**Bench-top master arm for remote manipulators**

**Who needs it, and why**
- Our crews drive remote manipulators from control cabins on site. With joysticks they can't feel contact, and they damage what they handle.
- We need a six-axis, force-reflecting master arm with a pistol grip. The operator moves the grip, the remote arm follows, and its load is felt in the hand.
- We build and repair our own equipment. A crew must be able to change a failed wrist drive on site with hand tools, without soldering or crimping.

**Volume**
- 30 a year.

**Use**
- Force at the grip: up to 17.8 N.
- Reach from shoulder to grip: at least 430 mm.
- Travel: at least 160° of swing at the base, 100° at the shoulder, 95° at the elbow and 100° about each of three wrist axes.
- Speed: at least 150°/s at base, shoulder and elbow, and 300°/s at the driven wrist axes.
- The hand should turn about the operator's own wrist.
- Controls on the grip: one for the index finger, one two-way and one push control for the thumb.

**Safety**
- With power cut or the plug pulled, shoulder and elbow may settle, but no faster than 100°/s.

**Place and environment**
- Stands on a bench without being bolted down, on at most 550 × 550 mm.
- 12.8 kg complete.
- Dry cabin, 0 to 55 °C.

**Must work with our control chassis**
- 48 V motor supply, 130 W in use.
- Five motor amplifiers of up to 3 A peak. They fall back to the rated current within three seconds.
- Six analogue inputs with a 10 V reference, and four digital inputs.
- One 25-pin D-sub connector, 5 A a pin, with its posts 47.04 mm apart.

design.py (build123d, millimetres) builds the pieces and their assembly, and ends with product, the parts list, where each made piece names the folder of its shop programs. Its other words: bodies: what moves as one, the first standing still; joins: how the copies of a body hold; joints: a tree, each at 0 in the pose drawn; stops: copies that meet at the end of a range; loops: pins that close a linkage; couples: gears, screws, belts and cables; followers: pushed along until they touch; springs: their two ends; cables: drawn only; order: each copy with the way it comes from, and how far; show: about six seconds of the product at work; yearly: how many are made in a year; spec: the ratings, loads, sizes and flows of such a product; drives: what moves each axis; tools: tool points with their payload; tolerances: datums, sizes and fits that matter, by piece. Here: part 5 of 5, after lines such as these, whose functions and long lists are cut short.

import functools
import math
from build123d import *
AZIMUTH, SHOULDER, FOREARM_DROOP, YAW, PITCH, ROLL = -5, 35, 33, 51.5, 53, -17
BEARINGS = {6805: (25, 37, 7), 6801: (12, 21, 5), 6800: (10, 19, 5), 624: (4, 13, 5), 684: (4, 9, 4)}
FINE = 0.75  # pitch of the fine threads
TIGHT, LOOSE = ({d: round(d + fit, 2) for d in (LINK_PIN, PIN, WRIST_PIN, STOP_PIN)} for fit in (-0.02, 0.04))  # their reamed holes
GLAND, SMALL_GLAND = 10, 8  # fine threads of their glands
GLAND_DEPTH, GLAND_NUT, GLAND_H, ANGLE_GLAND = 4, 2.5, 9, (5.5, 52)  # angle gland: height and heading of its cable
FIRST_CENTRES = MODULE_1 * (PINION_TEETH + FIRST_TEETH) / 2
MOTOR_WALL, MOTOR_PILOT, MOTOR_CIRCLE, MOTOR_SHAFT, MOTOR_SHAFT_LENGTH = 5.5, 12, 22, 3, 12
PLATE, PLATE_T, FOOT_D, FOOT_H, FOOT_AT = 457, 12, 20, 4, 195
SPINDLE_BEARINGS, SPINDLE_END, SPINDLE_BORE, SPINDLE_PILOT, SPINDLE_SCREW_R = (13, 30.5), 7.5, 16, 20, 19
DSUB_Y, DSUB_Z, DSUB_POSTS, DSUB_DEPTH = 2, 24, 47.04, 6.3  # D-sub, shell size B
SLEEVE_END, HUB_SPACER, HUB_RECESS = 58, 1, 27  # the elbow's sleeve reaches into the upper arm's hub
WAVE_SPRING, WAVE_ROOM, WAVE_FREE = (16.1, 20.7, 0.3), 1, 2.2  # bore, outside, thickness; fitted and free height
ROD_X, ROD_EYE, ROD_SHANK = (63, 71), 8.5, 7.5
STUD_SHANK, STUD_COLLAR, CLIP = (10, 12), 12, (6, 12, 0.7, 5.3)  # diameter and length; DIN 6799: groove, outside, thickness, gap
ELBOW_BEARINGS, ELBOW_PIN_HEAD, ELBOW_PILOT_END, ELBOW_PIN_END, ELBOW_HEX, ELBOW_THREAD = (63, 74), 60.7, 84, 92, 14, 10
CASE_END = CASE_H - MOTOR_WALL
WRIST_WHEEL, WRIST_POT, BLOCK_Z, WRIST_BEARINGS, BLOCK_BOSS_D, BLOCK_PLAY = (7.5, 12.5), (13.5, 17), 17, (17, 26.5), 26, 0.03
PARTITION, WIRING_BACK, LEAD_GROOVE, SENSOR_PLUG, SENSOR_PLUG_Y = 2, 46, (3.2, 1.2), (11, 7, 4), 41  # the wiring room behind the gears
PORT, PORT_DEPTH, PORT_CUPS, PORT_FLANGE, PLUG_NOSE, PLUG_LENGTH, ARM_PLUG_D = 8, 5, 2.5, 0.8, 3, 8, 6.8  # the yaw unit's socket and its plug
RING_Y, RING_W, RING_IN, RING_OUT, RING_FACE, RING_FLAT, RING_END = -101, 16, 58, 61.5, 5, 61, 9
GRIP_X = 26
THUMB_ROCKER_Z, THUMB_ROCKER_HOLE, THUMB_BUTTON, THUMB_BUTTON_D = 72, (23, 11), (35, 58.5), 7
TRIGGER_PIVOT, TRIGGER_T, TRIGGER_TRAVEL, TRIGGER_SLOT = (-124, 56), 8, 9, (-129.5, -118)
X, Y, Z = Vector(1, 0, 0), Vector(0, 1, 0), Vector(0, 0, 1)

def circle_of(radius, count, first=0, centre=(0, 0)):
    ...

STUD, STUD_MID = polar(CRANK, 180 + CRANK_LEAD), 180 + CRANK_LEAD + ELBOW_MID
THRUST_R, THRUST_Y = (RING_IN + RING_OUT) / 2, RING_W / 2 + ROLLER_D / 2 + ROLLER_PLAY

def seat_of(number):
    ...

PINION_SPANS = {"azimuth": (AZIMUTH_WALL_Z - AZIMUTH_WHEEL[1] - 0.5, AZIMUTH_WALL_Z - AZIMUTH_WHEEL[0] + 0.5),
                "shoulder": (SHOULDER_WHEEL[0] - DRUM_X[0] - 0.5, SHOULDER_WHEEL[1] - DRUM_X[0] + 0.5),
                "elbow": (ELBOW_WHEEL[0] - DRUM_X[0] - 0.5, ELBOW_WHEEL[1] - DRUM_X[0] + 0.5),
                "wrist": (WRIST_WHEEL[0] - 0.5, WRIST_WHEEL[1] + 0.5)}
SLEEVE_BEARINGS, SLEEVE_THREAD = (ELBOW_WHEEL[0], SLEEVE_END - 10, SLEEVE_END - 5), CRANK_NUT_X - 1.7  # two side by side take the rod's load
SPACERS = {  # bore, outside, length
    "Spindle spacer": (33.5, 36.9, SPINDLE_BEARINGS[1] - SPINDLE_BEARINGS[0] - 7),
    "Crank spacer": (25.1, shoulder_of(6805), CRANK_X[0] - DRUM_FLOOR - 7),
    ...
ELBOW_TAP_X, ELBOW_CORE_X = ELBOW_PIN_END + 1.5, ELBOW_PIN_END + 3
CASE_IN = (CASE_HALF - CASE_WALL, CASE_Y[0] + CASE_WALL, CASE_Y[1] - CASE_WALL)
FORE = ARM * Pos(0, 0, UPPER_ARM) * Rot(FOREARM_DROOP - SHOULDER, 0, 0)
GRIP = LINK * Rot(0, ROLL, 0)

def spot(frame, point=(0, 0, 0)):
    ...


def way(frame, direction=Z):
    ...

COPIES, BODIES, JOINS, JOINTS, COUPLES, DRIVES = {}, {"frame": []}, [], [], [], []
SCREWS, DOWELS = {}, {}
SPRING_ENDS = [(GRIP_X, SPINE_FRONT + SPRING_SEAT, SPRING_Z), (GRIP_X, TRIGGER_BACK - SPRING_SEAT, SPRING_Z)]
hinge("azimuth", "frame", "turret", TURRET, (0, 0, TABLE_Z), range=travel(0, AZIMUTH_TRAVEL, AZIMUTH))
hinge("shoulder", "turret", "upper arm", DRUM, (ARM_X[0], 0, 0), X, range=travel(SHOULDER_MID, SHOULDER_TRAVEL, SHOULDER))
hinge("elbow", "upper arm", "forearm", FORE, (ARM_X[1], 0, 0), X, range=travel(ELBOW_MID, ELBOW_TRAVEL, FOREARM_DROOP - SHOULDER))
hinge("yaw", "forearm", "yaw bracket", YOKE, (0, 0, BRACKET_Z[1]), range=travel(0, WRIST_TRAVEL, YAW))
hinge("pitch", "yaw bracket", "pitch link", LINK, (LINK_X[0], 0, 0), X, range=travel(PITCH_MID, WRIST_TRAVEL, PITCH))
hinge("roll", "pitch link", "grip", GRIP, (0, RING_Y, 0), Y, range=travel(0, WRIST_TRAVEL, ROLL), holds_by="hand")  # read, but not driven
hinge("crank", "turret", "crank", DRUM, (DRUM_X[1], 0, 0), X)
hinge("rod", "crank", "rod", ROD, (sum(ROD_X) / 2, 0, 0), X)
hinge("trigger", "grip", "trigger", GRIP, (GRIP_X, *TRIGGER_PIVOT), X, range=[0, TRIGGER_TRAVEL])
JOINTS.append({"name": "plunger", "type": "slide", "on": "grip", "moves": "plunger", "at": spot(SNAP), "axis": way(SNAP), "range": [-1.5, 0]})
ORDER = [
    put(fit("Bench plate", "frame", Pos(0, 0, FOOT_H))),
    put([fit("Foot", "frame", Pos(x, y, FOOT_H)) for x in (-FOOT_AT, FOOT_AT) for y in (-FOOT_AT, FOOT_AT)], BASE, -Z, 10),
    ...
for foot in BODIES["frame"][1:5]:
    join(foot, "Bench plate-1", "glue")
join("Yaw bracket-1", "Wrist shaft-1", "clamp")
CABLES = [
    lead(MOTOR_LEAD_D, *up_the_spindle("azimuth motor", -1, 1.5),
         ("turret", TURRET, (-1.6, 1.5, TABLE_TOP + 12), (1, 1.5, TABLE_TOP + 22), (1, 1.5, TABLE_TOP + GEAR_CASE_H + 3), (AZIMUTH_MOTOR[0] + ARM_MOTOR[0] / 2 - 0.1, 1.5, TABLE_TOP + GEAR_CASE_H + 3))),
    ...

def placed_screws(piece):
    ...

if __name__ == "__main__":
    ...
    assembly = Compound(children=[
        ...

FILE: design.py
        *placed_screws("Cap screw M3x8"),  # Cap screw M3x8
        *placed_screws("Cap screw M3x10"),  # Cap screw M3x10
        *placed_screws("Cap screw M3x12"),  # Cap screw M3x12
        *placed_screws("Cap screw M3x16"),  # Cap screw M3x16
        *placed_screws("Cap screw M3x20"),  # Cap screw M3x20
        *placed_screws("Cap screw M3x30"),  # Cap screw M3x30
        *placed_screws("Cap screw M3x35"),  # Cap screw M3x35
        *placed_screws("Cap screw M5x16"),  # Cap screw M5x16
        *placed_screws("Set screw M1.6x2"),  # Set screw M1.6x2
        *placed_screws("Set screw M2x2.5"),  # Set screw M2x2.5
        *placed_screws("Set screw M3x3"),  # Set screw M3x3
        *placed_screws("Set screw M3x5"),  # Set screw M3x5
        *placed_screws("Countersunk screw M2x8"),  # Countersunk screw M2x8
        *placed_screws("Countersunk screw M2.5x8"),  # Countersunk screw M2.5x8
        *placed_screws("Countersunk screw M3x8"),  # Countersunk screw M3x8
        *placed_screws("Countersunk screw M3x10"),  # Countersunk screw M3x10
        *placed_screws("Countersunk screw M3x12"),  # Countersunk screw M3x12
        *placed_screws("Countersunk screw M4x12"),  # Countersunk screw M4x12
        *placed_screws("Countersunk screw M4x16"),  # Countersunk screw M4x16
        *placed_screws("Countersunk screw M5x20"),  # Countersunk screw M5x20
    ])


def made(material, finish, *names, **more):
    return {name: {"folder": name.lower().replace(" ", "_"), "material": material, "finish": finish, **more} for name in names}


def unit(name, finish, material, **grams):
    return {piece.replace("_", " "): {"bought": name, "finish": finish, "material": material, "grams": g} for piece, g in grams.items()}


def thread(male, d, pitch, start, end):
    return {"male": male, "d": d, "pitch": pitch, "from": list(start), "to": list(end)}


def register(play):
    """The four sides by which a wrist block sits in its case, held from the output's axis. Front and back set the centres of the gears, and the pinion shaft's two seats in line."""
    (half, front, back), level = CASE_IN, CASE_END - 2
    sides = [(s * (half - play), FIRST_CENTRES, level) for s in (-1, 1)] + [(0, front + play, level), (0, back - play, level)]
    return [{"at": list(side), "place": 0.015} for side in sides]


def gearbox(play, face, bore, seat):
    """Datums and close sizes of a wrist case or block: its inner face, a point of the bore on the output's axis, and the pinion shaft's seat."""
    return {"general": "ISO 2768-mK", "datums": [[0, SENSOR_PLUG_Y - 1, face], list(bore), [seat_of(684) / 2, FIRST_CENTRES, seat]],
            "features": register(play) + [{"at": [0, FIRST_CENTRES, seat], "size": "H7", "position": 0.02}]}


ALLOY, BLACK, GEAR_STEEL = "aluminium 6061-T6", "#17181c anodised", "alloy steel 42CrMo4"
PIECES = {
    **made(ALLOY, "aluminium", "Bench plate"),
    **made(ALLOY, BLACK, "Base", "Front panel", "Turntable", "Azimuth gear case", "Column", "Motor plate", "Motor cover", "Azimuth heat sink", "Wrist heat sink", "Elbow crank", "Upper arm",
           "Shoulder cap", "Elbow rod", "Forearm", "Yaw case", "Pitch case", "Wrist block", "Cable duct", "Yaw bracket", "Pitch link", "Carriage", "Carriage cover", "Switch head", "Grip frame"),
    **made("aluminium 5052-H32", BLACK, "Column cover", "Upper arm cover", "Forearm cover", "Head lid"),
    **made(ALLOY, "aluminium", "Trigger"),
    **made("stainless steel 303", "stainless steel", "Trigger pin", *SPACERS, "Preload spacer", "Thrust bush"),
    **made("aluminium 7075-T6", "aluminium", "Spindle"),
    **made("aluminium 7075-T6", "chrome", "Roll ring"),
    **made(GEAR_STEEL, "blackened steel", "Azimuth wheel", "Shoulder shaft", "Elbow sleeve", "Wrist shaft", "First wheel", "Elbow pin", "Stop pin", "Large stop pin", "Roller pin", "Thrust pin"),
    **made("case-hardening steel 16MnCr5", "blackened steel", "Motor pinion", "Crank stud", "Forearm stud", *(f"{kind.capitalize()} pinion shaft" for kind in PINION_SPANS)),
    **made("brass C360", "brass", "Sensor gear", "Roll sensor gear"),
    **made("mild steel S235", "zinc steel", "Crank ballast", "Arm ballast"),
    **made("rubber NBR", "black rubber", "Bumper", "Large bumper"),
    **made("PA12", "#232428 plastic", "Left grip shell", "Right grip shell"),
    **made("PA12", "#232428 plastic", "Fairlead"),
    **made("stainless steel 304", "stainless steel", "Trigger spring"),
    **made("FR4", "green plastic", "Junction board"),
    **{piece: {"bought": f"{dict(cap='ISO4762', button='ISO7380', sunk='ISO10642', set='ISO4026')[kind]} M{size}x{length}", "finish": "stainless steel"} for piece, (kind, size, length) in SCREWS.items()},
    **{f"Bearing {number} {ring}": {"bought": f"BEARING {number}"} for number in BEARINGS for ring in ("outer", "inner")},
    **{piece: {"bought": f"hardened dowel pin ISO 8734, {d} x {length}", "finish": "steel", "material": "steel", "grams": round(0.006 * d**2 * length, 1)} for piece, (d, length) in DOWELS.items()},
    "Foot": {"bought": f"FOOT {FOOT_D}x{FOOT_H}"},
    "Arm nut": {"bought": "ISO4035 M10x0.75"},  # a thin nut of that size with a fine thread
    "Roller nut": {"bought": "ISO4032 M3", "finish": "stainless steel"},
    "E-clip": {"bought": f"DIN6799 {CLIP[0]}"},
    "Insert": {"bought": "INSERT M3x4"},
    **unit("flanged ball bearing F6801ZZ, 12 x 21 x 5", "steel", "steel", Bearing_F6801_outer=4.8, Bearing_F6801_inner=2.3),
    **unit("stainless ball bearing S684ZZ, 4 x 9 x 4", "stainless steel", "stainless steel", Bearing_S684_outer=0.7, Bearing_S684_inner=0.3),
    **unit("drawn-cup needle bearing HK0808, 8 x 12 x 8", "steel", "steel", Needle_bearing=2.7),
    **unit(f"wave spring for a 21 mm bearing, free height {WAVE_FREE}, 55 N at {WAVE_ROOM}", "stainless steel", "spring steel", Wave_spring=0.3),
    **unit("DC torque motor 44 x 28, brushed, skewed iron core, rare-earth magnets, 8 Ohm, 48 V 3 A peak, 0.08 N m rated, 0.25 N m peak", "#17181c paint", "steel", Arm_motor=125, Arm_motor_rotor=63),
    **unit("DC torque motor 44 x 50, brushed, skewed iron core, rare-earth magnets, 3.2 Ohm, 48 V 3 A peak, 0.08 N m rated, 0.25 N m peak", "#17181c paint", "steel", Long_motor=190, Long_motor_rotor=140),

    **unit("DC torque motor 30 x 32, brushed, skewed iron core, rare-earth magnets, 12 Ohm, 48 V 2 A peak, 0.04 N m rated in its heat sink, 0.11 N m peak", "#17181c paint", "steel", Wrist_motor=70, Wrist_motor_rotor=28),
    **unit("potentiometer 5 kOhm, five turns, hybrid track, servo mount size 09", "aluminium", "aluminium", Potentiometer=15, Potentiometer_shaft=3),
    **unit("hollow-shaft potentiometer 5 kOhm, conductive plastic, 26 x 3.5, bore 14 with a flat, with a lead", "blue plastic", "PBT-GF30", Wrist_potentiometer=3.5, Wrist_potentiometer_rotor=1),
    **unit("potentiometer 5 kOhm, five turns, hybrid track, half inch", "aluminium", "aluminium", Roll_potentiometer=5, Roll_potentiometer_shaft=2),
    **unit("subminiature snap switch 30 V 0.1 A, flange mount", "black plastic", "PBT-GF30", Trigger_switch=0.8, Trigger_switch_plunger=0.1),
    **unit("servo-mount cleat, size 09", "stainless steel", "stainless steel", Servo_cleat=0.7),
    **unit("slotted locknut M24x1 with locking insert", "steel", "steel", Spindle_locknut=13),
    **unit("parallel key DIN 6885 A 3x3x8", "steel", "steel", Crank_key=0.5),
    **unit("ring nut M25x0.75, 32 x 3.5, with face slots", "blackened steel", "steel", Ring_nut=8),
    **unit("D-sub plug, 25 pins, 5 A, for boards, with M3 inserts", "zinc steel", "steel", Connector=12),
    **unit("D-sub jack post M3", "nickel", "brass", Jack_post=1),
    **unit("keyed socket JST XH, 2 ways, 3 A, with its plug", "white plastic", "PA6", Motor_socket=0.5),
    **unit("keyed socket JST XH, 4 ways, 3 A, with its plug", "white plastic", "PA6", Wrist_motor_socket=0.9),
    **unit("keyed socket Molex PicoBlade, 4 ways, 1 A, with its plug", "white plastic", "PA6", Sensor_socket=0.2),
    **unit("keyed socket Molex PicoBlade, 10 ways, 1 A, with its plug", "white plastic", "PA6", Wrist_signal_socket=0.4),
    **unit("keyed socket JST PH, 4 ways, 2 A, with its plug", "white plastic", "PA6", Panel_socket=0.6),
    **unit("signal relay 10 x 6 x 5.7, two changeover contacts 5 A, 9 V coil", "black plastic", "PBT-GF30", Relay=0.8),
    **unit("rocker switch 21 x 15, snap-in, on-off, 30 V 3 A", "black plastic", "PA6", Enable_switch=4),
    **unit("thumb rocker switch 33 x 15, flange mount, momentary both ways, 30 V 0.5 A", "#2c2d31 plastic", "PC", Thumb_rocker=9),
    **unit("push button with a bush M7x0.75, momentary, 30 V 0.5 A", "black plastic", "PA6", Thumb_button=2),
    **unit("indicator lamp, green LED 3 mm with leads", "#7f9a84 plastic", "PC", Lamp=0.2),
    **unit("keyed round nano connector M8x0.75, 28 ways at 0.635 pitch, 1 A, prewired with 32 AWG: panel socket and plug", "black plastic", "PBT-GF30", Arm_socket=0.7, Arm_plug=0.6),
    **unit("keyed round nano connector 5.6 mm, 28 ways at 0.635 pitch, 1 A, prewired with 32 AWG: cable socket and plug", "black plastic", "PBT-GF30", Inline_socket=0.4, Inline_plug=0.3),
    **unit("keyed wire-to-wire connector Molex PicoBlade, 3 ways, 1 A, mated", "white plastic", "PA6", Sensor_plug=0.2),
    **unit("self-adhesive cable clip for 5.6 mm", "black plastic", "PA6", Socket_clip=0.1),
    **unit("miniature cable gland M10x0.75 with a bend boot, for a cable of 4.5 mm", "black plastic", "PA6", Gland=1),
    **unit("miniature cable gland M10x0.75, low, for a cable of 5 mm", "black plastic", "PA6", Low_gland=0.9),
    **unit("miniature cable gland M8x0.75 with a bend boot, for a cable of 4.5 mm", "black plastic", "PA6", Small_gland=0.7),
    **unit("miniature swivel elbow gland M8x0.75, for a cable of 4.5 mm", "black plastic", "PA6", Angle_gland=1),
    **unit("grommet for a hole of 8 mm", "black rubber", "rubber", Grommet=0.1),
}
for piece in ("Arm motor", "Long motor", "Wrist motor"):
    PIECES[piece]["threads"] = [thread(False, 3, 0.5, (*p, 0), (*p, -5.5)) for p in circle_of(MOTOR_CIRCLE / 2, 4, 45)]
PIECES["Spindle locknut"]["threads"] = [thread(False, 24, 1, (0, 0, SPINDLE_END), (0, 0, SPINDLE_BEARINGS[0]))]
PIECES["Connector"]["threads"] = [thread(False, 3, 0.5, (s * DSUB_POSTS / 2, 0, 0), (s * DSUB_POSTS / 2, 0, -5.5)) for s in (-1, 1)]
PIECES["Jack post"]["threads"] = [thread(True, 3, 0.5, (0, 0, 0), (0, 0, -6))]
PIECES["Elbow pin"]["threads"] = [thread(True, ELBOW_THREAD, FINE, (0, 0, ELBOW_PILOT_END + 1.5), (0, 0, ELBOW_PIN_END))]
PIECES["Forearm"]["threads"] = [thread(False, ELBOW_THREAD, FINE, (ELBOW_PILOT_END + 0.5, 0, 0), (ELBOW_TAP_X, 0, 0))]
PIECES["Elbow sleeve"]["threads"] = [thread(True, 25, FINE, (0, 0, SLEEVE_THREAD + 1.5), (0, 0, SLEEVE_END))]
PIECES["Ring nut"]["threads"] = [thread(False, 25, FINE, (0, 0, 0), (0, 0, 3.5))]
PIECES["Thumb button"]["threads"] = [thread(True, THUMB_BUTTON_D, FINE, (0, 0, 0), (0, 0, -7))]
PIECES["Spindle"]["threads"] = [thread(True, 24, 1, (0, 0, SPINDLE_END), (0, 0, SPINDLE_BEARINGS[0] - 1))]
for piece, size, depth in (("Gland", GLAND, GLAND_DEPTH), ("Low gland", GLAND, GLAND_DEPTH), ("Small gland", SMALL_GLAND, GLAND_DEPTH), ("Angle gland", SMALL_GLAND, GLAND_DEPTH), ("Arm socket", PORT, PORT_DEPTH)):
    PIECES[piece]["threads"] = [thread(True, size, FINE, (0, 0, 0), (0, 0, -depth))]
PIECES["Wave spring"]["flexible"] = PIECES["Socket clip"]["flexible"] = True

product = {
    "name": "Force-reflecting master arm, six axes",
    "yearly": 30,
    "pieces": PIECES,
    "bodies": BODIES,
    "joins": JOINS,
    "joints": JOINTS,
    "loops": [{"between": ["rod", "forearm"], "at": spot(FORE, (sum(ROD_X) / 2, *STUD)), "axis": way(FORE, X)}],
    "couples": COUPLES,
    "drives": DRIVES,
    "stops": [{"joint": "trigger", "at": 0, "between": ["Trigger-1", "Switch head-1"]}, {"joint": "trigger", "at": TRIGGER_TRAVEL, "between": ["Trigger-1", "Grip frame-1"]}],
    "followers": [{"joint": "plunger", "between": ["Trigger switch plunger-1", "Trigger-1"], "toward": 1}],
    "springs": [{"copy": "Trigger spring-1", "from": ["grip", spot(GRIP, SPRING_ENDS[0])], "to": ["trigger", spot(GRIP, SPRING_ENDS[1])]}],
    "tools": [{"on": "Grip frame-1", "at": spot(GRIP, (GRIP_X, RING_Y, 0)), "payload_kg": 0}],  # the middle of the grip: a master arm carries no load
    "tolerances": {"Wrist block": gearbox(BLOCK_PLAY, BLOCK_Z, (seat_of(6801) / 2, 0, BLOCK_Z + 3), BLOCK_Z + 2),
                   **dict.fromkeys(("Yaw case", "Pitch case"), gearbox(0, 0, (MOTOR_PILOT / 2, 0, -4), -1.5)),
                   "Roll ring": {"general": "ISO 2768-mK", "datums": [[-THRUST_R, 0, -RING_W / 2], [-RING_IN, 0, 0]], "features": [{"at": [-THRUST_R, 0, RING_W / 2], "place": 0.02}]}},
    "cables": CABLES,
    "order": ORDER,
    "show": [
        {"move": {"shoulder": -30, "elbow": 5, "yaw": -YAW, "pitch": -45, "roll": -ROLL}, "seconds": 1.4},
        {"move": {"azimuth": 45, "shoulder": -10, "elbow": -20, "roll": 55}, "seconds": 1.2},
        {"move": {"trigger": TRIGGER_TRAVEL}, "seconds": 0.4},
        {"move": {"azimuth": -50, "shoulder": -45, "elbow": 15, "yaw": -85, "pitch": -20, "roll": -25}, "seconds": 1.6},
        {"move": {"trigger": 0}, "seconds": 0.4},
        {"move": {"azimuth": 0, "shoulder": 0, "elbow": 0, "yaw": 0, "pitch": 0, "roll": 0}, "seconds": 1.4},
    ],
    "spec": {"grams": 12800, "volts": 48, "watts": 130, "celsius": [0, 55], "loads": [{"on": "Grip frame-1", "newtons": 17.8, "way": [0, 0, -1]}]},
}
